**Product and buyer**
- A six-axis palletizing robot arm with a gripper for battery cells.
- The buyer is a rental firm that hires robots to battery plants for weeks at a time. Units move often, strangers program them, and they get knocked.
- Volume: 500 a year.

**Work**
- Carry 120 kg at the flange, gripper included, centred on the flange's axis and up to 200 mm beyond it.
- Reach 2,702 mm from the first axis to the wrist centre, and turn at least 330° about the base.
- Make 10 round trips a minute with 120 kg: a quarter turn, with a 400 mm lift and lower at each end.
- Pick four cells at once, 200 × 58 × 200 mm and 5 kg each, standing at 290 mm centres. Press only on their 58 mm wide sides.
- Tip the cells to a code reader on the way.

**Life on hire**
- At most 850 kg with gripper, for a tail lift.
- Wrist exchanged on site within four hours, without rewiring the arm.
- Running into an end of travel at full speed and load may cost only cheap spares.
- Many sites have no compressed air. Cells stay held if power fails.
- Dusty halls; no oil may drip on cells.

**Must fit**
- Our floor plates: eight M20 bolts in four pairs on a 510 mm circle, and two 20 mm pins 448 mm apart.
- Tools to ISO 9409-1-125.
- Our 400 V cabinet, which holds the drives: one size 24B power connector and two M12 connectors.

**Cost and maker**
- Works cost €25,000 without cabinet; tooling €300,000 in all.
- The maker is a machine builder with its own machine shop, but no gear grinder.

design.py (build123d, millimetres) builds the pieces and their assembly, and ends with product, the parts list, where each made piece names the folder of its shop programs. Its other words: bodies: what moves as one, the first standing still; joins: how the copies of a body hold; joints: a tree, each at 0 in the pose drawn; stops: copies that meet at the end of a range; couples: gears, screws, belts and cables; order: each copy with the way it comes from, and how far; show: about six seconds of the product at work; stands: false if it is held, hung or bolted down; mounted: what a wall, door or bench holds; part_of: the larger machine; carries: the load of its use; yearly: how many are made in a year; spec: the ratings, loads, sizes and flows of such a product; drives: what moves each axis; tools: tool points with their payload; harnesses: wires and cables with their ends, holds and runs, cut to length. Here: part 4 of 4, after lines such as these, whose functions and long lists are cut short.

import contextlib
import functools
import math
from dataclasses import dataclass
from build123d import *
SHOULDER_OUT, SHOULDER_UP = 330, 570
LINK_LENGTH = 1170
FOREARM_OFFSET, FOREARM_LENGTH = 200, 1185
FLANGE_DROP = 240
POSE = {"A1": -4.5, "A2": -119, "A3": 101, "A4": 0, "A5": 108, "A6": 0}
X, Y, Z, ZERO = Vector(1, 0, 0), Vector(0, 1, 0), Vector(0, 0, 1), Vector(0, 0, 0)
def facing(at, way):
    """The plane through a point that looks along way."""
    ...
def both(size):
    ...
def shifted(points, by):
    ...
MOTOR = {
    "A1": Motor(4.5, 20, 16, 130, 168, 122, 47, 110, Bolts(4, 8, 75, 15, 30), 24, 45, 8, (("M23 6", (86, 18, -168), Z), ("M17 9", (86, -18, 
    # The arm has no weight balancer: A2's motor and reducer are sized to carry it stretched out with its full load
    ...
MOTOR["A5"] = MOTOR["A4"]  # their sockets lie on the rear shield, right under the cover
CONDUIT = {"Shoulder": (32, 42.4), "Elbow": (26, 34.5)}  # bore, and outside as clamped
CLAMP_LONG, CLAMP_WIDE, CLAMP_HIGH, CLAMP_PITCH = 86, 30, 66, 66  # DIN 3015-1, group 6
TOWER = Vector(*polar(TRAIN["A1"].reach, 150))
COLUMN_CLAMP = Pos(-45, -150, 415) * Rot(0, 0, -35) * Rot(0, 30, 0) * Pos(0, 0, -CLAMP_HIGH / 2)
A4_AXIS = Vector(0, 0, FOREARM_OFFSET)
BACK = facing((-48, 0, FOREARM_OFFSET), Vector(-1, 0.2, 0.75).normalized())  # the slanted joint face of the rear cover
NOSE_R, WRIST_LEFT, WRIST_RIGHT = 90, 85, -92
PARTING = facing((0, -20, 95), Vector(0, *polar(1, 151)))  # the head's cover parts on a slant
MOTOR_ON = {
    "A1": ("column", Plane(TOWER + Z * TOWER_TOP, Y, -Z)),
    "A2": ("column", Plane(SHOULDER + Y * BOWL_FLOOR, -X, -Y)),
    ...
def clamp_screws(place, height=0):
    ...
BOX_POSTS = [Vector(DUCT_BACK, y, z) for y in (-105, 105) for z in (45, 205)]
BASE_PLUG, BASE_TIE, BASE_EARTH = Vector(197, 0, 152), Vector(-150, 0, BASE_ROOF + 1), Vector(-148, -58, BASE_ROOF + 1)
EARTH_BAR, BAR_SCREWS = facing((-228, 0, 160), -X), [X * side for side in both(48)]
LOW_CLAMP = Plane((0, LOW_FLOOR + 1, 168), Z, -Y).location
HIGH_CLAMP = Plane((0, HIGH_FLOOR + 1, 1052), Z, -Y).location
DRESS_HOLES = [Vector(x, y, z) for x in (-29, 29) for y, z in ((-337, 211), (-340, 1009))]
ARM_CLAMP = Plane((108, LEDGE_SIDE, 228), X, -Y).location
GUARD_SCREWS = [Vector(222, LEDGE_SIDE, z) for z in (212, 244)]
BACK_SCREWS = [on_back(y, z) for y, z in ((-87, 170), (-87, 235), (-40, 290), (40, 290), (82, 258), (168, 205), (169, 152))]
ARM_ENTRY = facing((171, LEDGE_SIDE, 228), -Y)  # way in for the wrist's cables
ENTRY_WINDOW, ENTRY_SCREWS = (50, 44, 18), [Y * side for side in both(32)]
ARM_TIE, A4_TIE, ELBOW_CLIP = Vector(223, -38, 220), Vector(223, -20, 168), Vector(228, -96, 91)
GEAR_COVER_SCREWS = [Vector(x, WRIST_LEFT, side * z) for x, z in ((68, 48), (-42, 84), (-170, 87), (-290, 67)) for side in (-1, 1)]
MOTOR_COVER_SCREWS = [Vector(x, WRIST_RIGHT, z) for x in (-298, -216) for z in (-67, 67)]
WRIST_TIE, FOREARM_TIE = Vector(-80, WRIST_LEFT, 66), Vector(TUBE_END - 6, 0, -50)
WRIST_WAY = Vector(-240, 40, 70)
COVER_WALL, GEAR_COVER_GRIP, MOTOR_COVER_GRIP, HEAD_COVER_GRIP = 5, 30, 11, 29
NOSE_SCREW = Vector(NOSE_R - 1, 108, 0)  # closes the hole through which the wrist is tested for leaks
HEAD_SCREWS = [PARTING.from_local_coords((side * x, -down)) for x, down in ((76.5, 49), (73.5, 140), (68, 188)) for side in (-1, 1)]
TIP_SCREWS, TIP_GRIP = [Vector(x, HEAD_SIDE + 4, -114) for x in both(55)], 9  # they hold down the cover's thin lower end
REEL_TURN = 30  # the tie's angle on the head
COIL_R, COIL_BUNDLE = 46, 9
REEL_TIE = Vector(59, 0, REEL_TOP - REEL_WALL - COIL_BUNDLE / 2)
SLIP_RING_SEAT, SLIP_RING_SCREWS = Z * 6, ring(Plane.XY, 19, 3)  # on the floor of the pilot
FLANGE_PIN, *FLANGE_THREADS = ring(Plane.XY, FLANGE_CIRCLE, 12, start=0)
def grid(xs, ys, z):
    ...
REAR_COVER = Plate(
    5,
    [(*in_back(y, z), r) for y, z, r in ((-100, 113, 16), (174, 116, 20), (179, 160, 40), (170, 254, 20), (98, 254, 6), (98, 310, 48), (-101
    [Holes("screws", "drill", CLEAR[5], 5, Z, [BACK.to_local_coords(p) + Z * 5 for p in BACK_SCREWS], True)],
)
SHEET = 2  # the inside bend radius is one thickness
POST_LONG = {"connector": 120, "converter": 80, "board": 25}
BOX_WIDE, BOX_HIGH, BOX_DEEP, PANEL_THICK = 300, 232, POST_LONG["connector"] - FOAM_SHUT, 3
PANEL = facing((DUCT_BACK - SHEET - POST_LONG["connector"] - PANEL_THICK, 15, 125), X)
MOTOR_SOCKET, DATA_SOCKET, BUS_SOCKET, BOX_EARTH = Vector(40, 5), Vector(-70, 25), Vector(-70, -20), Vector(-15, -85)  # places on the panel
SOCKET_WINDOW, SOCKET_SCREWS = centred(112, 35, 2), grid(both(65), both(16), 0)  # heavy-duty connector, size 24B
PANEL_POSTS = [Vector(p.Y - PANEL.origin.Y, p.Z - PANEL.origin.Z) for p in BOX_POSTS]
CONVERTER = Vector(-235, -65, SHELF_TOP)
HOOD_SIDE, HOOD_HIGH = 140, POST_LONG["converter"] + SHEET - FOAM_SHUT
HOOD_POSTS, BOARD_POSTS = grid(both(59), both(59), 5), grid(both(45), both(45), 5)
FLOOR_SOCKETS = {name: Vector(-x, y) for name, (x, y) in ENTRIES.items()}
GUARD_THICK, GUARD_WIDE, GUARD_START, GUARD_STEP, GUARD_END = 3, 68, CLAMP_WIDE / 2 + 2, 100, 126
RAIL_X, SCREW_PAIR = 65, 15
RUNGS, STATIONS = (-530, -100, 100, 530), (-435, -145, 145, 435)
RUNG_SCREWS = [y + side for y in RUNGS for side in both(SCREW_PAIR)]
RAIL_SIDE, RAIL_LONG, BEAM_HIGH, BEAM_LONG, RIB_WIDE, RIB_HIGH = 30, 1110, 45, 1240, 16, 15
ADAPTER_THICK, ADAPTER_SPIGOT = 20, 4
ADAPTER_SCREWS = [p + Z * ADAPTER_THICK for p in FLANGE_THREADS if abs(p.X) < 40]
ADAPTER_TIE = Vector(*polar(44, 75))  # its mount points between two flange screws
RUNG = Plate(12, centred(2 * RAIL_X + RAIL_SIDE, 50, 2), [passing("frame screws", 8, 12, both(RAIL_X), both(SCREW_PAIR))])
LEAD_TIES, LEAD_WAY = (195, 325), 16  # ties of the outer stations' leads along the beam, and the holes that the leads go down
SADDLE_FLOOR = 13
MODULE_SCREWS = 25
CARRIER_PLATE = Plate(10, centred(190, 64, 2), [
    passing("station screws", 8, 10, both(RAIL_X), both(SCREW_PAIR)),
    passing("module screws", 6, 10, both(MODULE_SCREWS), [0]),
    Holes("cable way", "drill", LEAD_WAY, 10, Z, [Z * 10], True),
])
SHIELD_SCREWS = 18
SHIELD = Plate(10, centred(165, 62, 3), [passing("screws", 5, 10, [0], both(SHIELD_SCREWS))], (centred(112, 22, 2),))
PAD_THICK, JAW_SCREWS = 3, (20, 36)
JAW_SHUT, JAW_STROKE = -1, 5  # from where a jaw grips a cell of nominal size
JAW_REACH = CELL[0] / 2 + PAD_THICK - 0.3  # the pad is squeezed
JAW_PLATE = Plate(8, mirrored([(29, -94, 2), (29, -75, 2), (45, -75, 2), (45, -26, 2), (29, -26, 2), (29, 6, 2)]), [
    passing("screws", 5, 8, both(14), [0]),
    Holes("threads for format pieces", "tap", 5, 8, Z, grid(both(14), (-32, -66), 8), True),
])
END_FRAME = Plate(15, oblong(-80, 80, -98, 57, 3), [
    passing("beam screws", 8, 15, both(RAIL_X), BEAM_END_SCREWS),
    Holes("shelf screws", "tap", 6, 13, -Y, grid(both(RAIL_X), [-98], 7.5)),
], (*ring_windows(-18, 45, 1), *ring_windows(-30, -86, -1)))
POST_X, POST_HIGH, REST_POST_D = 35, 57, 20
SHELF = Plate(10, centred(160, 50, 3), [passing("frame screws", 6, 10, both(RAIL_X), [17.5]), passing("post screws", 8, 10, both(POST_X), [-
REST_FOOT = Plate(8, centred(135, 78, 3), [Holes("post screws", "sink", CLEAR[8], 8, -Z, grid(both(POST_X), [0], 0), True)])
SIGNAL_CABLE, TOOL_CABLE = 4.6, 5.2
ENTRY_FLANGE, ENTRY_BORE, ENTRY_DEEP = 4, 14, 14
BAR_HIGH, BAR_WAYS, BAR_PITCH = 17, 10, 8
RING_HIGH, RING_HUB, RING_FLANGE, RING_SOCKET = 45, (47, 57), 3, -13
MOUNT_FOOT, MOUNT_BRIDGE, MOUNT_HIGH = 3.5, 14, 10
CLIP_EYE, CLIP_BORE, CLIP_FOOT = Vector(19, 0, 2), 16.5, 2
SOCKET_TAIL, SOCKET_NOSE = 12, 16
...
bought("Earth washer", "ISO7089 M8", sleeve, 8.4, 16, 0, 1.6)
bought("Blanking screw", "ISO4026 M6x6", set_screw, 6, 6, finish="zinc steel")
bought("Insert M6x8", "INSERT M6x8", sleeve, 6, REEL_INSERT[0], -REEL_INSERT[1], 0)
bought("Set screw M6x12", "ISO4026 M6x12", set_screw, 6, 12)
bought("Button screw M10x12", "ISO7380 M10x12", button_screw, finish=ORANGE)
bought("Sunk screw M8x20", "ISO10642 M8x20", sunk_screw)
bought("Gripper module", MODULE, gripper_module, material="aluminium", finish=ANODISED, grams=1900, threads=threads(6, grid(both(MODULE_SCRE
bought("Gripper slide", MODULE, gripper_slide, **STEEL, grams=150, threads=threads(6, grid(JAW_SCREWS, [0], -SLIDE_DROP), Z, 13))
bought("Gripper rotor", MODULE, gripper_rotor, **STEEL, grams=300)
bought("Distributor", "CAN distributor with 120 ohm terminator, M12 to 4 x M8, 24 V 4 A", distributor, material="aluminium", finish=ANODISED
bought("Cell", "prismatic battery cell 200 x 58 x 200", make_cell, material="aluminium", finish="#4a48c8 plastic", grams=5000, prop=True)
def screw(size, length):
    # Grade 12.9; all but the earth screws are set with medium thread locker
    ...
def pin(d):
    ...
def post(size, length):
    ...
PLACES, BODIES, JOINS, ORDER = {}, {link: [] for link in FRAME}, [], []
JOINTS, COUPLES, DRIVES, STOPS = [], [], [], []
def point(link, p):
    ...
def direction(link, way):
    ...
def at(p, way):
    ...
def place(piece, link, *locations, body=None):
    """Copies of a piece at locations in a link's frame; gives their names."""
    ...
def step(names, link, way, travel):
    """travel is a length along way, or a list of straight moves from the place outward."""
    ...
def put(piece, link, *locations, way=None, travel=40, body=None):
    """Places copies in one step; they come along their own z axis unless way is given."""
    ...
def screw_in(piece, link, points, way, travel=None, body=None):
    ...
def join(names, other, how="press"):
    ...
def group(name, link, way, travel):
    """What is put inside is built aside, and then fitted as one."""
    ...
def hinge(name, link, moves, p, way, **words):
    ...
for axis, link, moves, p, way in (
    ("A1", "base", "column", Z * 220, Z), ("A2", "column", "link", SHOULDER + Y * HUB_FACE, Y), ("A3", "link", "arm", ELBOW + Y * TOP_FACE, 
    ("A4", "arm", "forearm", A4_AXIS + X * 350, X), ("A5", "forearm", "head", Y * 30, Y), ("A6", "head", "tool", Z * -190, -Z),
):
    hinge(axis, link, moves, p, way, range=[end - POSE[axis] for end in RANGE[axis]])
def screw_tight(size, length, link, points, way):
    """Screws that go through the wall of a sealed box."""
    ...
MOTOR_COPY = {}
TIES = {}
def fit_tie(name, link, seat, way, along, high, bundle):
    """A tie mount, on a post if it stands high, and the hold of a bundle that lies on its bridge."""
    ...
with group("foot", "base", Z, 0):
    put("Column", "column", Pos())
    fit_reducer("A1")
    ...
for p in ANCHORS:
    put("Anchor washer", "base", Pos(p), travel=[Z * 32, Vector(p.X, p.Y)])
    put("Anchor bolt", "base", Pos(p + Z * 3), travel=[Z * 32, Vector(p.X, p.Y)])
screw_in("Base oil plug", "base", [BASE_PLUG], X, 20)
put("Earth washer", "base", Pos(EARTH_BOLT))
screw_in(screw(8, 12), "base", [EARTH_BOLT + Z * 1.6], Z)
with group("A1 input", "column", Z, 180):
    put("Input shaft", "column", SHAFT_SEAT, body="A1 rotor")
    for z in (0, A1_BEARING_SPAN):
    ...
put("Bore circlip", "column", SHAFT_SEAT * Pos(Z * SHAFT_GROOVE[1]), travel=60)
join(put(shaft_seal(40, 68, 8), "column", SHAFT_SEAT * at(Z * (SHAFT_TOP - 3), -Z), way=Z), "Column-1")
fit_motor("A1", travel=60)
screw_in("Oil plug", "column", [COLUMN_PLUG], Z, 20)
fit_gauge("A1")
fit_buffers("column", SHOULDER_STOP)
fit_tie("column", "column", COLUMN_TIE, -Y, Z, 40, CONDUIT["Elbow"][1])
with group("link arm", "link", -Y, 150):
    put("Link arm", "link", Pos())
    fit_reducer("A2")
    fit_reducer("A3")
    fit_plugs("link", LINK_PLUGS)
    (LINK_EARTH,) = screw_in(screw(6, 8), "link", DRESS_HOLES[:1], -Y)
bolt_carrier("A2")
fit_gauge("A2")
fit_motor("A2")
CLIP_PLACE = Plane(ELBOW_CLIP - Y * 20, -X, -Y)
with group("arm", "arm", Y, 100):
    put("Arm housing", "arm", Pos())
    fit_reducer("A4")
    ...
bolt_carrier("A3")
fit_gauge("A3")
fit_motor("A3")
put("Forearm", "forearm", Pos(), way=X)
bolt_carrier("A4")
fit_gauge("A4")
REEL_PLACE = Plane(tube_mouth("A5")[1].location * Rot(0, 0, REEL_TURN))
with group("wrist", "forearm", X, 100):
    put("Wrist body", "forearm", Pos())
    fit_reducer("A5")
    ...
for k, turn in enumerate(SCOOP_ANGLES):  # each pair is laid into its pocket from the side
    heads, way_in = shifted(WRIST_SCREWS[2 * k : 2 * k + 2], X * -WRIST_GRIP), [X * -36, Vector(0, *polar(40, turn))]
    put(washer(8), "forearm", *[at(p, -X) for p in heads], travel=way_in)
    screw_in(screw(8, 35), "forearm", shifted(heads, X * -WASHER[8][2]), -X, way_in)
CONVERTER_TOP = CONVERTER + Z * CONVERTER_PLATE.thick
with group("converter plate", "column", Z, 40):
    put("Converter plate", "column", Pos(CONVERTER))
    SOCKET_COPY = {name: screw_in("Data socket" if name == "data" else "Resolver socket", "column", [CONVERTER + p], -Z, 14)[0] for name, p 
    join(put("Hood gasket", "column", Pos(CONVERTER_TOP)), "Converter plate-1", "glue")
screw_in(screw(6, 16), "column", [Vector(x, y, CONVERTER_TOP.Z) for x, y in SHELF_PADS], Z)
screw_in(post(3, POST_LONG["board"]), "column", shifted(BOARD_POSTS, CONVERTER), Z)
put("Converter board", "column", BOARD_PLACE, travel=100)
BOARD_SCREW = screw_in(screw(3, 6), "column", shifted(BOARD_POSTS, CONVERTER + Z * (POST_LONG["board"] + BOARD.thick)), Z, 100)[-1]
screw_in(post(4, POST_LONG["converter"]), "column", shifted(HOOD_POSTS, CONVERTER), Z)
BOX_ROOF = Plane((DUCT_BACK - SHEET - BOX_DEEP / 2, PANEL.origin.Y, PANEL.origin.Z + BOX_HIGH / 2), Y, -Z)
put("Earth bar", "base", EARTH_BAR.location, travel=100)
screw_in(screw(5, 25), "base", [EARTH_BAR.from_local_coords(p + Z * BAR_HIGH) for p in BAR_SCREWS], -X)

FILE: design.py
with group("connector box", "base", -X, 40):
    put("Connector plate", "base", PANEL.offset(PANEL_THICK + POST_LONG["connector"]).location)
    join(put("Connector box", "base", BOX_ROOF.location, way=-X), "Connector plate-1", "weld")
    put("Box floor", "base", BOX_ROOF.offset(BOX_HIGH - SHEET).location, way=-X, travel=BOX_DEEP + 5)
    join(["Connector plate-1", "Connector box-1"], "Box floor-1", "weld")
screw_in(post(6, POST_LONG["connector"]), "base", shifted(BOX_POSTS, X * -SHEET), -X, 10)

# Gripper
RAIL_FOOT = -ADAPTER_THICK - RAIL_SIDE
BEAM_TOP = RAIL_FOOT - RUNG.thick
BEAM_FOOT = BEAM_TOP - BEAM_HIGH
RIB_FOOT = BEAM_FOOT - RIB_HIGH
SADDLE_FOOT = RIB_FOOT - SADDLE_FLOOR
CARRIER_FOOT = SADDLE_FOOT - 3 * CARRIER_PLATE.thick
MODULE_FOOT = CARRIER_FOOT - 20 - MODULE_HIGH
JAW_FOOT = MODULE_FOOT - SLIDE_DROP - 60
SHELF_FOOT = BEAM_FOOT - 98 - SHELF.thick


def fit_station(k, y):
    front, rear, motor = f"jaw {k}", f"rear jaw {k}", f"gripper rotor {k}"
    with group(f"station {k}", "tool", -Z, 40):
        foot = Pos(0, y, MODULE_FOOT)
        module, rotor, *slides = step([
            *place("Gripper module", "tool", foot), *place("Gripper rotor", "tool", foot, body=motor),
            *place("Gripper slide", "tool", foot, body=front), *place("Gripper slide", "tool", foot * Rot(0, 0, 180), body=rear),
        ], "tool", Z, 0)
        put("Riser", "tool", Pos(0, y, MODULE_FOOT + MODULE_HIGH))
        put("Carrier plate", "tool", Pos(0, y, CARRIER_FOOT))
        screw_in(screw(6, 40), "tool", grid(both(MODULE_SCREWS), [y], CARRIER_FOOT + CARRIER_PLATE.thick), Z)
        put("Carrier end", "tool", Pos(RAIL_X, y, CARRIER_FOOT + CARRIER_PLATE.thick))
        put("Spacer", "tool", Pos(-RAIL_X, y, CARRIER_FOOT + CARRIER_PLATE.thick))
        put("Carrier plate", "tool", Pos(0, y, SADDLE_FOOT - CARRIER_PLATE.thick))
        put("Saddle", "tool", *[Pos(x, y, SADDLE_FOOT) for x in both(RAIL_X)])
    screw_in(screw(8, 60), "tool", grid(both(RAIL_X), (y - SCREW_PAIR, y + SCREW_PAIR), CARRIER_FOOT), -Z)
    put("Shield", "tool", Pos(0, y, MODULE_FOOT - SHIELD.thick), way=-Z)
    screw_in(screw(5, 20), "tool", grid([0], (y - SHIELD_SCREWS, y + SHIELD_SCREWS), MODULE_FOOT - SHIELD.thick), -Z)
    for body, slide, turn, out in zip((front, rear), slides, (0, 180), (X, -X)):
        side = Pos(0, y, 0) * Rot(0, 0, turn)
        put("Jaw arm", "tool", side * Pos(Z * JAW_FOOT), way=-Z, body=body)
        screw_in(screw(6, 60), "tool", [out * x + Vector(0, y, JAW_FOOT + 10) for x in JAW_SCREWS], -Z, body=body)
        face = side * at((JAW_REACH, 0, JAW_FOOT + 6), X)
        (jaw,) = put("Jaw plate", "tool", face, body=body)
        put(screw(5, 20), "tool", *[face * Pos(p) for p in JAW_PLATE.holes[0].points], body=body)
        join(put("Jaw pad", "tool", face * Pos(Z * -PAD_THICK), way=-out, travel=10, body=body), jaw, "glue")
        JOINTS.append({"name": body, "type": "slide", "on": "tool", "moves": body, "at": point("tool", out * 30 + Vector(0, y, MODULE_FOOT + 10)), "axis": direction("tool", out), "range": [JAW_SHUT, JAW_STROKE]})
        STOPS.append({"joint": body, "at": JAW_STROKE, "between": [slide, module]})
    STOPS.append({"joint": front, "at": JAW_SHUT, "between": slides})
    hinge(motor, "tool", motor, Vector(0, y, MODULE_FOOT + 30), -Z)
    mm_a_degree = math.pi * RACK_PINION / 360
    COUPLES.append({"follows": motor, "drive": front, "ratio": 1 / mm_a_degree, "between": [rotor, slides[0]], "unit": True})
    COUPLES.append({"follows": rear, "drive": motor, "ratio": mm_a_degree, "between": [slides[1], rotor], "unit": True})
    DRIVES.append({"joint": front, "by": [module, rotor], "rated": 400, "peak": 500, "speed": 40, "brake": True})


def fit_end(turn):
    end, out = Rot(0, 0, turn), Y.rotate(Axis.Z, turn)
    frame = end * at((0, BEAM_LONG / 2 + END_FRAME.thick, BEAM_FOOT), -Y)
    put("End frame", "tool", frame, way=out)
    put(screw(8, 30), "tool", *[frame * at((p.X, p.Y, 0), -Z) for p in END_FRAME.holes[0].points])
    shelf = end * Pos(0, BEAM_LONG / 2 - 10, SHELF_FOOT)
    with group(f"rest {turn}", "tool", -Z, 30):
        put("Shelf", "tool", shelf)
        put("Rest post", "tool", *[shelf * Pos(p.X, p.Y, -POST_HIGH) for p in SHELF.holes[1].points], way=-Z)
        put(screw(8, 20), "tool", *[shelf * Pos(p) for p in SHELF.holes[1].points])
    put(screw(6, 20), "tool", *[shelf * at((p.X, p.Y, 0), -Z) for p in SHELF.holes[0].points])
    foot = shelf * Pos(0, SHELF.holes[1].points[0].Y, -POST_HIGH - REST_FOOT.thick)
    put("Rest foot", "tool", foot, way=-Z)
    put("Sunk screw M8x20", "tool", *[foot * at(p, -Z) for p in REST_FOOT.holes[0].points])


with group("gripper", "tool", -Z, 40):
    put("Beam", "tool", Pos(RAIL_X, 0, BEAM_FOOT))
    for y in (y for tie in LEAD_TIES for y in both(tie)):
        fit_tie(f"beam {y}", "tool", Vector(RAIL_X - RIB_WIDE / 2, y, RIB_FOOT + RIB_HIGH / 2), -X, Y * math.copysign(1, y), 20, TOOL_CABLE)
    put("Beam", "tool", Rot(0, 0, 180) * Pos(RAIL_X, 0, BEAM_FOOT))
    put("Rung", "tool", *[Pos(0, y, BEAM_TOP) for y in RUNGS])
    put("Top rail", "tool", *[Pos(x, 0, RAIL_FOOT) for x in both(RAIL_X)])
    put("Rung", "tool", *[Pos(0, y, -ADAPTER_THICK) for y in RUNGS[::3]])
    put("Adapter plate", "tool", Pos(Z * -ADAPTER_THICK))
    screw_in(screw(8, 75), "tool", grid(both(RAIL_X), RUNG_SCREWS[2:6], 0) + grid(both(RAIL_X), RUNG_SCREWS[:2] + RUNG_SCREWS[6:], RUNG.thick - ADAPTER_THICK), Z)
    join(put(pin(10), "tool", Pos(FLANGE_PIN - Z * 11)), "Adapter plate-1")
    fit_tie("adapter", "tool", ADAPTER_TIE - Z * ADAPTER_THICK, -Z, ADAPTER_TIE.normalized(), 45, TOOL_CABLE)
    for k, y in enumerate(STATIONS, 1):
        fit_station(k, y)
    fit_end(0)
    fit_end(180)
FLANGE_SCREW = screw_in(screw(10, 35), "tool", shifted(ADAPTER_SCREWS, Z * -2 * ADAPTER_THICK), -Z)[-1]

# The harnesses are laid into the open clamps
CLAMPS = {"column": ("column", COLUMN_CLAMP, "Shoulder"), "low": ("link", LOW_CLAMP, "Shoulder"), "high": ("link", HIGH_CLAMP, "Elbow"), "arm": ("arm", ARM_CLAMP, "Elbow")}
CLAMP_COPY, CLAMP_SCREW = {name: put(f"{joint} clamp shell", link, seat, travel=100)[0] for name, (link, seat, joint) in CLAMPS.items()}, {}
put("Cable entry", "arm", ARM_ENTRY.location)
ENTRY_SCREW = screw_in(screw(5, 12), "arm", [ARM_ENTRY.from_local_coords(p + Z * ENTRY_FLANGE) for p in ENTRY_SCREWS], -Y)[-1]
for name, (link, seat, joint) in CLAMPS.items():
    put(f"{joint} clamp shell", link, seat * at(Z * CLAMP_HIGH, -Z), way=Plane(seat).z_dir, travel=100)
    put("Clamp plate", link, seat, travel=100)
    CLAMP_SCREW[name] = screw_in(screw(6, 80), link, clamp_screws(seat, CLAMP_HIGH + GUARD_THICK), Plane(seat).z_dir)[-1]
put("Distributor", "tool", Pos(Z * RIB_FOOT), way=-Z, travel=60)
DISTRIBUTOR_SCREW = screw_in(screw(5, 16), "tool", grid(both(RAIL_X), both(SCREW_PAIR), RIB_FOOT - DISTRIBUTOR_FLANGE), -Z)[-1]
GROMMETS = put("Grommet", "tool", *[Pos(0, y, SADDLE_FOOT) for y in STATIONS], travel=15)
put("Cable guard", "arm", ARM_CLAMP, travel=100)
screw_in(screw(6, 14), "arm", shifted(GUARD_SCREWS, Y * -GUARD_THICK), -Y)
put("Rear cover", "arm", BACK.location)
screw_in(screw(5, 12), "arm", shifted(BACK_SCREWS, BACK.z_dir * REAR_COVER.thick), BACK.z_dir)
for piece, link, points, way, grip, size, length in (
    ("Gear cover", "forearm", GEAR_COVER_SCREWS, Y, GEAR_COVER_GRIP, 5, 40),
    ("Motor cover", "forearm", MOTOR_COVER_SCREWS, -Y, MOTOR_COVER_GRIP, 5, 20),
    ("Head cover", "head", HEAD_SCREWS, PARTING.z_dir, HEAD_COVER_GRIP, 6, 40),
):
    put(piece, link, Pos(), way=way, travel=120)
    screw_in(screw(size, length), link, shifted(points, way * grip), way)
screw_in(screw(4, 16), "head", TIP_SCREWS, -Y)
screw_in("Blanking screw", "forearm", [NOSE_SCREW - X], X, 10)
HOOD_ROOF = at(CONVERTER_TOP + Z * (POST_LONG["converter"] + SHEET), -Z)
with group("converter hood", "column", Z, 100):
    put("Converter hood", "column", HOOD_ROOF)
    for turn in (0, 180):
        join(put("Hood end", "column", HOOD_ROOF * Rot(0, 0, turn) * Plane.XZ.offset(HOOD_SIDE / 2 - SHEET).location), "Converter hood-1", "weld")
screw_tight(4, 8, "column", shifted(HOOD_POSTS, CONVERTER + Z * (POST_LONG["converter"] + SHEET)), Z)
with group("connector panel", "base", -X, 100):
    put("Connector panel", "base", PANEL.location)
    join(put("Panel gasket", "base", PANEL.offset(PANEL_THICK).location), "Connector panel-1", "glue")
    put("Motor socket", "base", PANEL.location * Pos(MOTOR_SOCKET), way=-X)
    screw_in(screw(4, 10), "base", [PANEL.from_local_coords(MOTOR_SOCKET + p - Z * 6) for p in SOCKET_SCREWS], -X)
    for name, p in (("Data socket", DATA_SOCKET), ("Bus socket", BUS_SOCKET)):
        put(name, "base", PANEL.location * at(p, -Z))
        put("Socket nut", "base", PANEL.location * Pos(p + Z * PANEL_THICK))
    screw_tight(6, 12, "base", [PANEL.from_local_coords(BOX_EARTH)], -X)
    (EARTH_NUT,) = put("Earth nut", "base", PANEL.location * Pos(BOX_EARTH + Z * PANEL_THICK))
screw_tight(6, 12, "base", [PANEL.from_local_coords(p) for p in PANEL_POSTS], -X)
put("Cell", "tool", *[Pos(0, y, JAW_FOOT - 2) for y in STATIONS], way=-Z, travel=100)


# ---------------------------------------------------------------- Wiring
# All rails come from the control cabinet, which holds the drives and the two-channel stop circuit that cuts them and drops the brakes.
#   400 V three-phase and earth, one current-limited drive for each motor, by the motor socket; at rated torque A1 and A3 12 A, A2 28 A, A4 and A5 3.5 A, A6 2.3 A
#   24 V for the six brakes, one switched output each, fused at 2 A, by the motor socket: 0.9 A for A1 to A3, 0.5 A for A4 to A6
#   24 V 3.2 A, fused at 4 A, and CAN for the four gripper modules, by the bus socket and the slip ring in A6 to the distributor; the bus has 120 ohms there and in the cabinet
#   No core behind that fuse is under 0.34 mm2, which bears 5 A
#   24 V 0.4 A and RS-422 for the converter board, by the data socket; the board has a 1 A fuse, and feeds and reads each motor's resolver and temperature sensor
#   Earth goes from the motor socket's frame to the earth bar, and from a terminal each to base, panel, link arm and the six motors
# Single wires are fine-stranded torsion wire, all insulated for the motors' voltage; at rated torque the phases carry under 0.6 of what they bear alone.
# Outside the housings they all run in conduit, which ends in the plugs' conduit fittings; shrink boots close its forks
# A5, A6 and the gripper hang on a harness of their own, which unplugs under the arm's rear cover and comes off with the wrist.
WIRE = "PTFE flex 600 V"
MOTOR_LEADS = {"A1": ("2.5 mm2", 12, 0.9), "A2": ("10 mm2", 28, 0.9), "A3": ("2.5 mm2", 12, 0.9), "A4": ("AWG20", 3.5, 0.5), "A5": ("AWG20", 3.5, 0.5), "A6": ("AWG20", 2.3, 0.5)}
M23_PINS = (1, 2, 6, 3, 4, 5)  # U, V, W, earth, brake + and - in an M23 power socket (5 + PE), whose third contact leads and is bonded to its shell
TOOL_CORES = [("BUS_SCREEN", "bare", 0), ("TOOL_24V", "red", 0.8), ("TOOL_0V", "black", 0.8), ("CAN_H", "white", 0.02), ("CAN_L", "blue", 0.02)]  # pins 1 to 5 of CiA 303-1; amps a module
CORE_COLOURS = ("white", "brown", "green", "yellow", "grey", "pink", "blue", "red", "bare")


def plug(link, on, by, p, out, row=None, **words):
    return {"on": on, "by": by, "at": point(link, p), "out": direction(link, out), "row": direction(link, row or facing(p, out).x_dir), **words}


def hold(link, p, along, **words):
    return {"at": point(link, p), "along": direction(link, along), **words}


def led(link, *points):
    return [point(link, p) for p in points]


def coil():
    """Points of the A5 coil, from the top of the drum round and up to the drum's tie."""
    end, low, high = 720 + REEL_TURN + POSE["A5"], WRIST_LEFT + MOUNT_HIGH + COIL_BUNDLE / 2, REEL_PLACE.origin.Y + REEL_TIE.Z
    return [Vector(0, low + (high - low) * turn / end, COIL_R).rotate(Axis.Y, turn) for turn in range(20, end - 30, 30)]


def signals(name):
    """Nets and amps on the pins of a resolver's plugs, or of the data plugs."""
    if name == "data":
        return [("+24V", 0.4), ("GND", 0.4), *[(net, 0.05) for net in ("TX+", "TX-", "RX+", "RX-")]]
    return [(net, 0.05) for net in [f"{name}_{line}" for line in ("EXC+", "EXC-", "SIN+", "SIN-", "COS+", "COS-", "TEMP")] + ["GND", "SCREEN"]]


def signal_cable(name, start, end):
    """Twisted pairs, whose screen the M12 plug's shell earths at the converter box; a resolver cable's drain wire has the ninth pin of every plug."""
    cores = [[net, str(n), str(n), CORE_COLOURS[n - 1], amps] for n, (net, amps) in enumerate(signals(name), 1)]
    return {"kind": f"{'6x0.14' if name == 'data' else '9x0.08'} screened robot cable 600 V", "d": SIGNAL_CABLE, "from": start, "to": end, "cores": cores}


def bus_cable(kind, d, start, end, pins=(1, 2, 3, 4, 5), modules=1):
    """A screened cable with a twisted pair of 120 ohms for CAN."""
    return {"kind": kind, "d": d, "from": start, "to": end, "cores": [[net, str(n), str(n), colour, modules * amps] for n, (net, colour, amps) in enumerate(TOOL_CORES, 1) if n in pins]}


def tool_supply(start, end):
    return [[net, f"{start}.{n}", f"{end}.{n}", f"AWG18 {WIRE} {colour}", len(STATIONS) * amps] for n, (net, colour, amps) in enumerate(TOOL_CORES, 1) if n in (2, 3)]


TRUNK_BUS, TOOL_BUS = ("3x0.14 screened robot cable 600 V", 3.4), ("5x0.34 screened cable", TOOL_CABLE)
ENDS = {
    # A2's phases have the contacts for 70 A, those of A1 and A3 the ones for 40 A; pin 39 is the frame's earth terminal
    "panel": plug("base", "Connector panel-1", "heavy-duty 39", PANEL.from_local_coords(MOTOR_SOCKET + Z * 14), X, drawn="Motor socket-1", amps=70),
    "data": plug("base", "Connector panel-1", "M12 8", PANEL.from_local_coords(DATA_SOCKET + Z * SOCKET_TAIL), X, drawn="Data socket-2"),
    "bus": plug("base", "Connector panel-1", "M12 5", PANEL.from_local_coords(BUS_SOCKET + Z * SOCKET_TAIL), X, drawn="Bus socket-1"),
    "bar": plug("base", "Earth bar-1", "ferrule", EARTH_BAR.offset(BAR_HIGH).origin, -X, pitch=BAR_PITCH),
    "earth": plug("base", EARTH_SCREW, "ring M8", BASE_EARTH - Z * 1.6, Y, -Z),
    "box earth": plug("base", EARTH_NUT, "ring M6", PANEL.from_local_coords(BOX_EARTH + Z * PANEL_THICK), Z, X),
    "link earth": plug("link", LINK_EARTH, "ring M6", DRESS_HOLES[0], -Z, -Y),
    **{
        f"{name} box": plug("column", SOCKET_COPY[name], "M12 8" if name == "data" else "M12 12", CONVERTER + p - Z * SOCKET_NOSE, -Z, keyed="plug and socket have their axis's colour ring")
        for name, p in FLOOR_SOCKETS.items()
    },
}
RING_PAIR = {"body": "head", "by": "Micro-Fit 2x3", "at": point("head", (-59, -35, 24)), "row": direction("head", Y)}  # the slip ring unplugs under the head's cover
WRIST_ENDS = {"ring pair": {**RING_PAIR, "out": direction("head", Z), "mates": "Slip ring lead.ring pair"}}
PAIRS = {  # housing, place in the arm, and the free length on the robot's side and on the wrist's
    "A5 power": ("Mini-Fit 2x3", 70, -62, 192, 145), "A6 power": ("Mini-Fit 2x3", 70, -38, 190, 135), "tool": ("Micro-Fit 2x3", 70, -14, 185, 135),
    "A5 resolver": ("Micro-Fit 2x5", 45, -50, 215, 165), "A6 resolver": ("Micro-Fit 2x5", 45, -26, 215, 165),
}
for name, (by, x, y, *_) in PAIRS.items():
    pair = {"body": "arm", "by": by, "at": point("arm", (x, y, 215)), "row": direction("arm", X), "after": CLAMP_COPY["arm"], "keyed": "the housings of A5 and A6 have different polarising keys"}
    ENDS[f"{name} pair"] = {**pair, "out": direction("arm", Z), "mates": f"Wrist harness.{name} pair"}
    WRIST_ENDS[f"{name} pair"] = {**pair, "out": direction("arm", -Z), "mates": f"Robot harness.{name} pair"}
WIRES = tool_supply("bus", "tool pair") + [
    ["PE", f"bar.{n}", end, f"{size} mm2 {WIRE} green-yellow"] for n, (end, size) in enumerate((("panel.39", 10), ("earth.1", 10), ("box earth.1", 10), ("link earth.1", 2.5)), len(MOTOR) + 1)
]
CABLES = [bus_cable(*TRUNK_BUS, "bus", "tool pair", (1, 4, 5)), signal_cable("data", "data", "data box")]
WRIST_WIRES, WRIST_CABLES = tool_supply("tool pair", "ring pair"), [bus_cable(*TRUNK_BUS, "tool pair", "ring pair", (1, 4, 5))]
for k, (axis, (size, amps, brake)) in enumerate(MOTOR_LEADS.items()):
    (link, plane), in_wrist = MOTOR_ON[axis], f"{axis} power" in PAIRS
    for name, (by, mouth, way) in zip(("power", "resolver"), MOTOR[axis].sockets):
        end = plug(link, MOTOR_COPY[axis], by, plane.from_local_coords(mouth), plane.from_local_coords(way) - plane.origin, fitted_in_place=axis == "A6")
        (WRIST_ENDS if in_wrist else ENDS)[f"{axis} {name}"] = end
    leads = [(f"{axis}_{phase}", f"panel.{5 * k + n}", f"{size} {WIRE} {colour}", amps) for n, phase, colour in zip((1, 2, 3), "UVW", ("brown", "black", "grey"))]
    leads += [("PE", f"bar.{k + 1}", f"{size} {WIRE} green-yellow", 0)]
    leads += [(f"{axis}_BRAKE{pole}", f"panel.{5 * k + n}", f"AWG{20 if brake > 0.5 else 22} {WIRE} {colour}", brake) for n, pole, colour in ((4, "+", "red"), (5, "-", "blue"))]
    power, signal = (f"{axis} {name}{' pair' if in_wrist else ''}" for name in ("power", "resolver"))
    pins = M23_PINS if ENDS[power]["by"] == "M23 6" else range(1, 7)
    WIRES += [[net, source, f"{power}.{n}", wire, load] for n, (net, source, wire, load) in zip(pins, leads)]
    CABLES.append(signal_cable(axis, f"{axis} box", signal))
    if in_wrist:
        WRIST_WIRES += [[net, f"{power}.{n}", f"{axis} power.{n}", wire, load] for n, (net, _, wire, load) in enumerate(leads, 1)]
        WRIST_CABLES.append(signal_cable(axis, signal, f"{axis} resolver"))

WRIST_HOLDS = {
    "A4 tie": hold("arm", A4_TIE + Vector(-63, 6, 10), X, tie=A4_POST, after=CLAMP_COPY["arm"]),
    "forearm tie": hold("forearm", FOREARM_TIE + Vector(-50, 0, 12), X, tie=FOREARM_POST),
    "drum tie": hold("head", REEL_PLACE.from_local_coords(REEL_TIE), REEL_PLACE.y_dir, tie="Cable drum-1"),
    **{name: TIES[name] for name in ("wrist tie", "head tie")},
}
HOLDS = {
    **{name: TIES[name] for name in ("base tie", "column tie", "arm tie")},
    "elbow clip": hold("arm", CLIP_PLACE.from_local_coords(CLIP_EYE), Z, by="Cable clip-1"),
    "arm entry": hold("arm", ARM_ENTRY.offset(-10).origin, Y, by="Cable entry-1", after=ENTRY_SCREW),
    "duct": hold("base", (-250, 0, 50), X),
    "hose end": hold("base", (-130, 0, 34.5), X),
    "fork": hold("column", (0, -4, 497), Z),
    "fan": hold("column", (-125, -45, 375), X),
    "A1 fork": hold("column", TOWER + Vector(0, 86, 475), Z),
    "A2 fork": hold("column", (142, 40, 503), Vector(0.85, 0, 0.5).normalized()),
    "A3 fork": hold("arm", (175, -20, -60), Vector(-0.6, 0.7, -0.4).normalized()),
    **{f"{name} clamp": hold(link, (seat * Pos(Z * CLAMP_HIGH / 2)).position, Plane(seat).x_dir, by=CLAMP_COPY[name], after=CLAMP_SCREW[name]) for name, (link, seat, _) in CLAMPS.items()},
}
SLEEVE = {"cover": "sleeve"}


def hose(bore):
    return {"cover": f"conduit {bore}"}


def tails(axis, start, power, signal, cover=SLEEVE, ways=((), ())):
    return [{"via": [start, power, *ways[0], f"{axis} power"], **cover}, [start, signal, *ways[1], f"{axis} resolver"]]


SHOULDER_HOSE, ELBOW_HOSE = (hose(bore) for bore, _ in CONDUIT.values())

RUNS = [
    # These leads let the panel be held 100 off the box
    {"via": ["panel", 280, *led("base", (-350, 100, 150), (-345, 55, 75)), "duct"], **SLEEVE},
    ["data", 300, *led("base", (-350, -85, 185), (-350, -55, 75)), "duct"],
    ["bus", 285, *led("base", (-360, -100, 135), (-360, -60, 60)), "duct"],
    ["box earth", 275, *led("base", (-395, -15, 120), (-340, -20, 120)), "duct"],
    ["bar", 190, *led("base", (-315, 0, 110)), "duct"], ["earth", 145, "base tie"],
    {"via": ["duct", 90, "base tie"], **SLEEVE},
    # Where an axis twists them, the wires lie loose and greased, so that each twists by itself.
    # A1's conduit hangs from the column's tie down into the closed base, and turns freely in the tube's cap.
    ["base tie", 34.2, "hose end"],
    {"via": ["hose end", 535, *led("base", (-40, 0, 42), (0, 0, 100), (0, 0, 300)), "column tie", 39.2, "fork"], **ELBOW_HOSE},
    {"via": ["fork", 210, *led("column", (-50, -30, 410)), "fan"], **hose(20)},
    {"via": ["fan", 375, *led("column", (-200, 5, 385), (-218, 100, 395), (-170, 162, 410)), "A1 fork"], **hose(12)},
    {"via": ["fork", 161, *led("column", (55, 18, 512)), "A2 fork"], **hose(16)},
    *[["fan", length, f"{name} box"] for name, length in zip(FLOOR_SOCKETS, (118, 122, 135, 160, 155, 160, 170))],
    {"via": ["fork", 410, *led("column", (-55, -12, 578), (-140, -70, 525)), "column clamp", 760, *led("column", (90, -225, 362), (225, -295, 400), (310, -335, 570)), "low clamp"], **SHOULDER_HOSE},
    ["low clamp", 105, *led("link", (-4, -312, 190), (-8, -348, 186)), "link earth"],
    {"via": ["low clamp", 892, *led("link", (0, -300, 400), (0, -300, 820)), "high clamp"], **hose(20)},
    # This loop is long and slim enough not to kink with A3 at -95 degrees
    {"via": ["high clamp", 945, *led("arm", (-60, -310, 50), (-155, -270, 205), (-45, -175, 275)), "arm clamp"], **ELBOW_HOSE},
    {"via": ["arm clamp", 202, *led("arm", (180, -138, 185)), "elbow clip", 208, "A3 fork"], **hose(12)},
    {"via": ["arm clamp", 90, "arm entry"], "cover": "shrink"},
    {"via": ["arm entry", 51, "arm tie"], **SLEEVE},
    *[["arm tie", length, *led("arm", (135, -12, 252), (x + 30, y / 2 - 8, 278)), f"{name} pair"] for name, (_, x, y, length, _) in PAIRS.items()],
    *tails("A1", "A1 fork", 90, 105, hose(10)), *tails("A2", "A2 fork", 126, 178, hose(14)), *tails("A3", "A3 fork", 180, 200, hose(10)), *tails("A4", "arm tie", 185, 165),
]
WRIST_RUNS = [
    *[[f"{name} pair", length, *led("arm", (x + 32, y * 0.7, 160)), "A4 tie"] for name, (_, x, y, _, length) in PAIRS.items()],
    ["A4 tie", 593, *led("arm", A4_AXIS + X * 240, A4_AXIS + X * 400), "forearm tie"],
    {"via": ["forearm tie", 475, *led("forearm", (-385, 0, -10), (-305, 0, 62), WRIST_WAY, WRIST_WAY + Y * 45), "wrist tie"], **SLEEVE},
    # Over A5's travel the coil opens from 2.4 turns on a radius of 45 to 1.7 turns on 65; its wires are stranded together under the braid
    {"via": ["wrist tie", 795, *led("forearm", *coil()), "drum tie"], "cover": "braid"},
    {"via": ["drum tie", 312, *led("head", *[REEL_PLACE.from_local_coords(p) for p in ((49, 22, 25), (23, 29, 24), (4, 14, 19), ZERO)], (-2, -12, 0), (26, -36, -4)), "head tie"], "cover": "braid"},
    ["head tie", 148, *led("head", (0, -38, 76)), "ring pair"],
    # A5's plugs lie right under the motor cover, and their leads reach out of its window
    *tails("A5", "forearm tie", 240, 240, ways=[led("forearm", (-390, 0, 0), (-345, -10, z), (-322, -55, z)) for z in (41, -41)]),
    *tails("A6", "head tie", 130, 110),
]
HARNESSES = [
    {"name": "Robot harness", "after": CLAMP_COPY["arm"], "ends": ENDS, "holds": HOLDS, "runs": RUNS, "wires": WIRES, "cables": CABLES},
    {"name": "Wrist harness", "after": SLIP_RING_SCREW, "ends": WRIST_ENDS, "holds": WRIST_HOLDS, "runs": WRIST_RUNS, "wires": WRIST_WIRES, "cables": WRIST_CABLES},
    {
        "name": "Slip ring lead",
        "after": SLIP_RING_SCREW,
        "ends": {
            "slip ring": plug("tool", "Slip ring rotor-1", "lead", SLIP_RING_SEAT + Z * RING_HUB[1], Z),
            "ring pair": {**RING_PAIR, "out": direction("head", -Z), "mates": "Wrist harness.ring pair"},
        },
        "holds": {"snout tie": TIES["snout tie"]},
        "runs": [["ring pair", 30.6, "snout tie", 205, *led("head", (-40, -32, -60), (-6, -28, -86), (0, -14, -102), (0, 0, -125)), "slip ring"]],
        "wires": tool_supply("ring pair", "slip ring"),
        "cables": [bus_cable(*TRUNK_BUS, "ring pair", "slip ring", (1, 4, 5))],
    },
    {
        "name": "Tool lead",
        "ends": {
            "slip ring": plug("tool", "Slip ring case-1", "M12 5", SLIP_RING_SEAT + Z * RING_SOCKET, -Z, after=FLANGE_SCREW),
            "box": plug("tool", "Distributor-1", "M12 5", (-26, 25, RIB_FOOT + 14), Y),
        },
        "holds": {"adapter tie": TIES["adapter tie"]},
        "runs": [["slip ring", 76, "adapter tie", 205, *led("tool", (28, 108, -76), (0, 138, -88), (-26, 100, -104)), "box"]],
        "cables": [bus_cable(*TOOL_BUS, "slip ring", "box", modules=len(STATIONS))],
    },
    {
        "name": "Motor cable",  # it goes on under the floor to the cabinet
        "ends": {"hood": plug("base", "Motor socket-1", "heavy-duty 39", PANEL.from_local_coords(MOTOR_SOCKET - Z * 28), -X, amps=70), "floor": {"by": "open", "at": point("base", (-664, 120, 2)), "out": [0, 0, 1]}},
        "runs": [["hood", 245, "floor"]],
        "cables": [{"kind": "ready-made motor cable, black", "d": 22, "from": "hood", "to": "floor", "amps": MOTOR_LEADS["A2"][1]}],
    },
]
for k, y in enumerate(STATIONS, 1):
    side, outer = 1 if y > 0 else -1, abs(y) > 200
    ties = {name: TIES[f"beam {side * tie} tie"] for name, tie in zip(("near tie", "far tie"), LEAD_TIES) if outer}
    HARNESSES.append({
        "name": f"Gripper lead {k}",
        "after": DISTRIBUTOR_SCREW,
        "ends": {
            "box": plug("tool", "Distributor-1", "M8 5", (24 * outer, 25 * side, RIB_FOOT + 26), Y * side, keyed="all four ports carry the same bus"),
            "module": plug("tool", f"Gripper module-{k}", "lead", (0, y, MODULE_FOOT + MODULE_HIGH), Z),
        },
        "holds": {**ties, "grommet": hold("tool", (0, y, SADDLE_FOOT - CARRIER_PLATE.thick / 2), Z, by=GROMMETS[k - 1], after=GROMMETS[k - 1])},
        "runs": [["box", *((160, "near tie", 132, "far tie", 120) if outer else (115,)), "grommet", 45.2, "module"]],
        "cables": [bus_cable(*TOOL_BUS, "box", "module")],
    })
# The sockets' tails are twisted in pairs, and sleeved against the board's edge
for k, (name, p) in enumerate(FLOOR_SOCKETS.items(), 1):
    side = math.copysign(1, p.X)
    HARNESSES.append({
        "name": f"Converter tail {k}",
        "after": BOARD_SCREW,
        "ends": {
            "socket": plug("column", SOCKET_COPY[name], "lead", CONVERTER + p + Z * SOCKET_TAIL, Z),
            "board": {"board": "Converter board-1", "ref": f"J{k}", "keyed": "each goes to the connector over its own socket"},
        },
        "runs": [{"via": ["socket", 140, *led("column", *[CONVERTER_TOP + Vector(side * x, p.Y, z) for x, z in ((42, 15), (60, 30), (42, 56))]), "board"], **SLEEVE}],
        "wires": [[net, f"socket.{n}", f"board.{n}", f"AWG26 PTFE {CORE_COLOURS[n - 1]}", amps] for n, (net, amps) in enumerate(signals(name), 1)],
    })


def copies(piece):
    shape = SHAPES[piece]()
    return [location * shape for location in PLACES[piece]]


def reach_to(turn, out, up, twist=0):
    x, z = out - SHOULDER_OUT, up + FLANGE_DROP - SHOULDER_UP
    span, arm = math.hypot(x, z), math.hypot(FOREARM_LENGTH, FOREARM_OFFSET)
    a2 = -math.degrees(math.atan2(z, x) + math.acos((LINK_LENGTH**2 + span**2 - arm**2) / (2 * LINK_LENGTH * span)))
    a3 = math.degrees(math.acos((span**2 - LINK_LENGTH**2 - arm**2) / (2 * LINK_LENGTH * arm)) + math.atan2(FOREARM_OFFSET, FOREARM_LENGTH))
    return {axis: round(angle - POSE[axis], 1) for axis, angle in zip(POSE, (turn, a2, a3, 0, 90 - a2 - a3, twist))}


def jaws(opening):
    return {f"jaw {k}": opening for k in range(1, len(STATIONS) + 1)}


if __name__ == "__main__":
    assembly = Compound(children=[
        *copies("Base"),  # Base
        *copies("Column"),  # Column
        *copies("Link arm"),  # Link arm
        *copies("Arm housing"),  # Arm housing
        *copies("Forearm"),  # Forearm
        *copies("Wrist body"),  # Wrist body
        *copies("Gear cover"),  # Gear cover
        *copies("Motor cover"),  # Motor cover
        *copies("Head"),  # Head
        *copies("Head cover"),  # Head cover
        *copies("A1 wheel"),  # A1 wheel
        *copies("A4 wheel"),  # A4 wheel
        *copies("A5 wheel"),  # A5 wheel
        *copies("A6 wheel"),  # A6 wheel
        *copies("Input shaft"),  # Input shaft
        *copies("Wrist pinion"),  # Wrist pinion
        *copies("A6 pinion"),  # A6 pinion
        *copies("Idler"),  # Idler
        *copies("Idler pin"),  # Idler pin
        *copies("Bearing spacer"),  # Bearing spacer
        *copies("A1 cable tube"),  # A1 cable tube
        *copies("A4 cable tube"),  # A4 cable tube
        *copies("A5 cable tube"),  # A5 cable tube
        *copies("A6 cable tube"),  # A6 cable tube
        *copies("Tool flange"),  # Tool flange
        *copies("Connector plate"),  # Connector plate
        *copies("Connector box"),  # Connector box
        *copies("Box floor"),  # Box floor
        *copies("Connector panel"),  # Connector panel
        *copies("Converter hood"),  # Converter hood
        *copies("Hood end"),  # Hood end
        *copies("Panel gasket"),  # Panel gasket
        *copies("Hood gasket"),  # Hood gasket
        *copies("Cable guard"),  # Cable guard
        *copies("Rear cover"),  # Rear cover
        *copies("Converter plate"),  # Converter plate
        *copies("Converter board"),  # Converter board
        *copies("Gear lid"),  # Gear lid
        *copies("Adapter plate"),  # Adapter plate
        *copies("Top rail"),  # Top rail
        *copies("Rung"),  # Rung
        *copies("Beam"),  # Beam
        *copies("Saddle"),  # Saddle
        *copies("Carrier plate"),  # Carrier plate
        *copies("Spacer"),  # Spacer
        *copies("Carrier end"),  # Carrier end
        *copies("Riser"),  # Riser
        *copies("Shield"),  # Shield
        *copies("Jaw arm"),  # Jaw arm
        *copies("Jaw plate"),  # Jaw plate
        *copies("End frame"),  # End frame
        *copies("Shelf"),  # Shelf
        *copies("Rest post"),  # Rest post
        *copies("Rest foot"),  # Rest foot
        *copies("Jaw pad"),  # Jaw pad
        *copies("Lid gasket"),  # Lid gasket
        *copies("Stop buffer"),  # Stop buffer
        *copies("A1 tube cap"),  # A1 tube cap
        *copies("A4 tube bush"),  # A4 tube bush
        *copies("Cable drum"),  # Cable drum
        *copies("A1 reducer case"),  # A1 reducer case
        *copies("A1 reducer carrier"),  # A1 reducer carrier
        *copies("A1 reducer input"),  # A1 reducer input
        *copies("A1 main bearing"),  # A1 main bearing
        *copies("A1 output seal"),  # A1 output seal
        *copies("A2 reducer case"),  # A2 reducer case
        *copies("A2 reducer carrier"),  # A2 reducer carrier
        *copies("A2 reducer input"),  # A2 reducer input
        *copies("A2 main bearing"),  # A2 main bearing
        *copies("A2 output seal"),  # A2 output seal
        *copies("A3 reducer case"),  # A3 reducer case
        *copies("A3 reducer carrier"),  # A3 reducer carrier
        *copies("A3 reducer input"),  # A3 reducer input
        *copies("A3 main bearing"),  # A3 main bearing
        *copies("A3 output seal"),  # A3 output seal
        *copies("A4 reducer case"),  # A4 reducer case
        *copies("A4 reducer carrier"),  # A4 reducer carrier
        *copies("A4 reducer input"),  # A4 reducer input
        *copies("A4 main bearing"),  # A4 main bearing
        *copies("A4 output seal"),  # A4 output seal
        *copies("A5 reducer case"),  # A5 reducer case
        *copies("A5 reducer carrier"),  # A5 reducer carrier
        *copies("A5 reducer input"),  # A5 reducer input
        *copies("A5 main bearing"),  # A5 main bearing
        *copies("A5 output seal"),  # A5 output seal
        *copies("A6 reducer case"),  # A6 reducer case
        *copies("A6 reducer carrier"),  # A6 reducer carrier
        *copies("A6 reducer input"),  # A6 reducer input
        *copies("A6 main bearing"),  # A6 main bearing
        *copies("A6 output seal"),  # A6 output seal
        *copies("A1 motor"),  # A1 motor
        *copies("A1 motor stator"),  # A1 motor stator
        *copies("A1 motor rotor"),  # A1 motor rotor
        *copies("A1 motor brake"),  # A1 motor brake
        *copies("A1 motor resolver"),  # A1 motor resolver
        *copies("A1 motor bearing"),  # A1 motor bearing
        *copies("A2 motor"),  # A2 motor
        *copies("A2 motor stator"),  # A2 motor stator
        *copies("A2 motor rotor"),  # A2 motor rotor
        *copies("A2 motor brake"),  # A2 motor brake
        *copies("A2 motor resolver"),  # A2 motor resolver
        *copies("A2 motor bearing"),  # A2 motor bearing
        *copies("A2 motor seal"),  # A2 motor seal
        *copies("A3 motor"),  # A3 motor
        *copies("A3 motor stator"),  # A3 motor stator
        *copies("A3 motor rotor"),  # A3 motor rotor
        *copies("A3 motor brake"),  # A3 motor brake
        *copies("A3 motor resolver"),  # A3 motor resolver
        *copies("A3 motor bearing"),  # A3 motor bearing
        *copies("A3 motor seal"),  # A3 motor seal
        *copies("Wrist motor"),  # Wrist motor
        *copies("Wrist motor stator"),  # Wrist motor stator
        *copies("Wrist motor rotor"),  # Wrist motor rotor
        *copies("Wrist motor brake"),  # Wrist motor brake
        *copies("Wrist motor resolver"),  # Wrist motor resolver
        *copies("Wrist motor bearing"),  # Wrist motor bearing
        *copies("Wrist motor seal"),  # Wrist motor seal
        *copies("A6 motor"),  # A6 motor
        *copies("A6 motor stator"),  # A6 motor stator
        *copies("A6 motor rotor"),  # A6 motor rotor
        *copies("A6 motor brake"),  # A6 motor brake
        *copies("A6 motor resolver"),  # A6 motor resolver
        *copies("A6 motor bearing"),  # A6 motor bearing
        *copies("A6 motor seal"),  # A6 motor seal
        *copies("Bearing 6204 inner ring"),  # Bearing 6204 inner ring
        *copies("Bearing 6204 outer ring"),  # Bearing 6204 outer ring
        *copies("Bearing 6008 inner ring"),  # Bearing 6008 inner ring
        *copies("Bearing 6008 outer ring"),  # Bearing 6008 outer ring
        *copies("Shaft circlip"),  # Shaft circlip
        *copies("Bore circlip"),  # Bore circlip
        *copies("Support ring"),  # Support ring
        *copies("Pinion washer"),  # Pinion washer
        *copies("Oil plug"),  # Oil plug
        *copies("Base oil plug"),  # Base oil plug
        *copies("Zero gauge"),  # Zero gauge
        *copies("Shoulder clamp shell"),  # Shoulder clamp shell
        *copies("Elbow clamp shell"),  # Elbow clamp shell
        *copies("Clamp plate"),  # Clamp plate
        *copies("Tie mount"),  # Tie mount
        *copies("Cable clip"),  # Cable clip
        *copies("Grommet"),  # Grommet
        *copies("Cable entry"),  # Cable entry
        *copies("Earth bar"),  # Earth bar
        *copies("Slip ring case"),  # Slip ring case
        *copies("Slip ring rotor"),  # Slip ring rotor
        *copies("Motor socket"),  # Motor socket
        *copies("Data socket"),  # Data socket
        *copies("Bus socket"),  # Bus socket
        *copies("Resolver socket"),  # Resolver socket
        *copies("Socket nut"),  # Socket nut
        *copies("Earth nut"),  # Earth nut
        *copies("Anchor bolt"),  # Anchor bolt
        *copies("Anchor washer"),  # Anchor washer
        *copies("Earth washer"),  # Earth washer
        *copies("Blanking screw"),  # Blanking screw
        *copies("Insert M6x8"),  # Insert M6x8
        *copies("Set screw M6x12"),  # Set screw M6x12
        *copies("Button screw M10x12"),  # Button screw M10x12
        *copies("Sunk screw M8x20"),  # Sunk screw M8x20
        *copies("Gripper module"),  # Gripper module
        *copies("Gripper slide"),  # Gripper slide
        *copies("Gripper rotor"),  # Gripper rotor
        *copies("Distributor"),  # Distributor
        *copies("Cell"),  # Cell
        *copies("Screw M8x25"),  # Screw M8x25
        *copies("Dowel 8x16"),  # Dowel 8x16
        *copies("O-ring 339x3"),  # O-ring 339x3
        *copies("O-ring 10x2"),  # O-ring 10x2
        *copies("Screw M16x45"),  # Screw M16x45
        *copies("Shaft seal 80x100"),  # Shaft seal 80x100
        *copies("Post M6x90"),  # Post M6x90
        *copies("Screw M6x12"),  # Screw M6x12
        *copies("Screw M8x12"),  # Screw M8x12
        *copies("Shaft seal 40x68"),  # Shaft seal 40x68
        *copies("O-ring 112x2"),  # O-ring 112x2
        *copies("Screw M8x30"),  # Screw M8x30
        *copies("Screw M5x20"),  # Screw M5x20
        *copies("Post M6x40"),  # Post M6x40
        *copies("O-ring 323x3"),  # O-ring 323x3
        *copies("O-ring 146x2"),  # O-ring 146x2
        *copies("Screw M12x70"),  # Screw M12x70
        *copies("O-ring 247x3"),  # O-ring 247x3
        *copies("Screw M10x70"),  # Screw M10x70
        *copies("Screw M6x8"),  # Screw M6x8
        *copies("Screw M12x45"),  # Screw M12x45
        *copies("O-ring 132x2"),  # O-ring 132x2
        *copies("Screw M12x35"),  # Screw M12x35
        *copies("Screw M5x16"),  # Screw M5x16
        *copies("Dowel 5x10"),  # Dowel 5x10
        *copies("O-ring 162x2"),  # O-ring 162x2
        *copies("Screw M6x65"),  # Screw M6x65
        *copies("Shaft seal 40x52"),  # Shaft seal 40x52
        *copies("O-ring 72x2"),  # O-ring 72x2
        *copies("Screw M6x16"),  # Screw M6x16
        *copies("Screw M6x20"),  # Screw M6x20
        *copies("Post M6x70"),  # Post M6x70
        *copies("Post M6x20"),  # Post M6x20
        *copies("Washer M10"),  # Washer M10
        *copies("Screw M10x40"),  # Screw M10x40
        *copies("O-ring 97x2"),  # O-ring 97x2
        *copies("Washer M12"),  # Washer M12
        *copies("Screw M12x40"),  # Screw M12x40
        *copies("Screw M6x40"),  # Screw M6x40
        *copies("Shaft seal 25x35"),  # Shaft seal 25x35
        *copies("O-ring 130x2"),  # O-ring 130x2
        *copies("Screw M6x60"),  # Screw M6x60
        *copies("Washer M8"),  # Washer M8
        *copies("Screw M3x8"),  # Screw M3x8
        *copies("O-ring 62x2"),  # O-ring 62x2
        *copies("Screw M8x35"),  # Screw M8x35
        *copies("Post M3x25"),  # Post M3x25
        *copies("Screw M3x6"),  # Screw M3x6
        *copies("Post M4x80"),  # Post M4x80
        *copies("Screw M5x25"),  # Screw M5x25
        *copies("Post M6x120"),  # Post M6x120
        *copies("Screw M8x75"),  # Screw M8x75
        *copies("Dowel 10x20"),  # Dowel 10x20
        *copies("Post M6x45"),  # Post M6x45
        *copies("Screw M8x60"),  # Screw M8x60
        *copies("Screw M8x20"),  # Screw M8x20
        *copies("Screw M10x35"),  # Screw M10x35
        *copies("Screw M5x12"),  # Screw M5x12
        *copies("Screw M6x80"),  # Screw M6x80

        *copies("Screw M6x14"),  # Screw M6x14
        *copies("Screw M5x40"),  # Screw M5x40
        *copies("Screw M4x16"),  # Screw M4x16
        *copies("Sealing washer M4"),  # Sealing washer M4
        *copies("Screw M4x8"),  # Screw M4x8
        *copies("Screw M4x10"),  # Screw M4x10
        *copies("Sealing washer M6"),  # Sealing washer M6
    ])

product = {
    "name": "Six-axis palletizing robot, 120 kg, with a four-cell gripper",
    "yearly": 500,
    "pieces": PIECES,
    "bodies": BODIES,
    "joins": JOINS,
    "joints": JOINTS,
    "couples": COUPLES,
    "stops": STOPS,
    "drives": DRIVES,
    # The gripper and its cells are part of the 120 kg, not on top of it
    "tools": [{"on": "Tool flange-1", "at": point("tool", ZERO), "payload_kg": 120}],
    "carries": [{"on": ["Tool flange-1"], "newtons": 1180}],
    "harnesses": HARNESSES,
    "order": ORDER,
    "show": [
        {"move": reach_to(55, 1750, 1250, 30) | jaws(JAW_STROKE), "seconds": 1.2},
        {"move": jaws(0), "seconds": 0.3},
        {"move": reach_to(55, 1600, 1750, 30), "seconds": 0.7},
        {"move": reach_to(0, 1500, 1850) | {"A4": 30, "A5": -45}, "seconds": 0.9},
        {"move": reach_to(-50, 1900, 1500, -90), "seconds": 1.1},
        {"move": reach_to(-50, 1900, 800, -90), "seconds": 0.9},
        {"move": jaws(JAW_STROKE), "seconds": 0.3},
        {"move": jaws(0), "seconds": 0.3},
        {"move": dict.fromkeys(POSE, 0), "seconds": 1.3},
    ],
    "stands": False,
    "part_of": "palletizing cell, to whose floor it is anchored",
    "mounted": ["Base-1"],
    "spec": {"grams": 742000, "volts": 400, "mates": [["Tool flange-1", "PCD 125"]]},
}
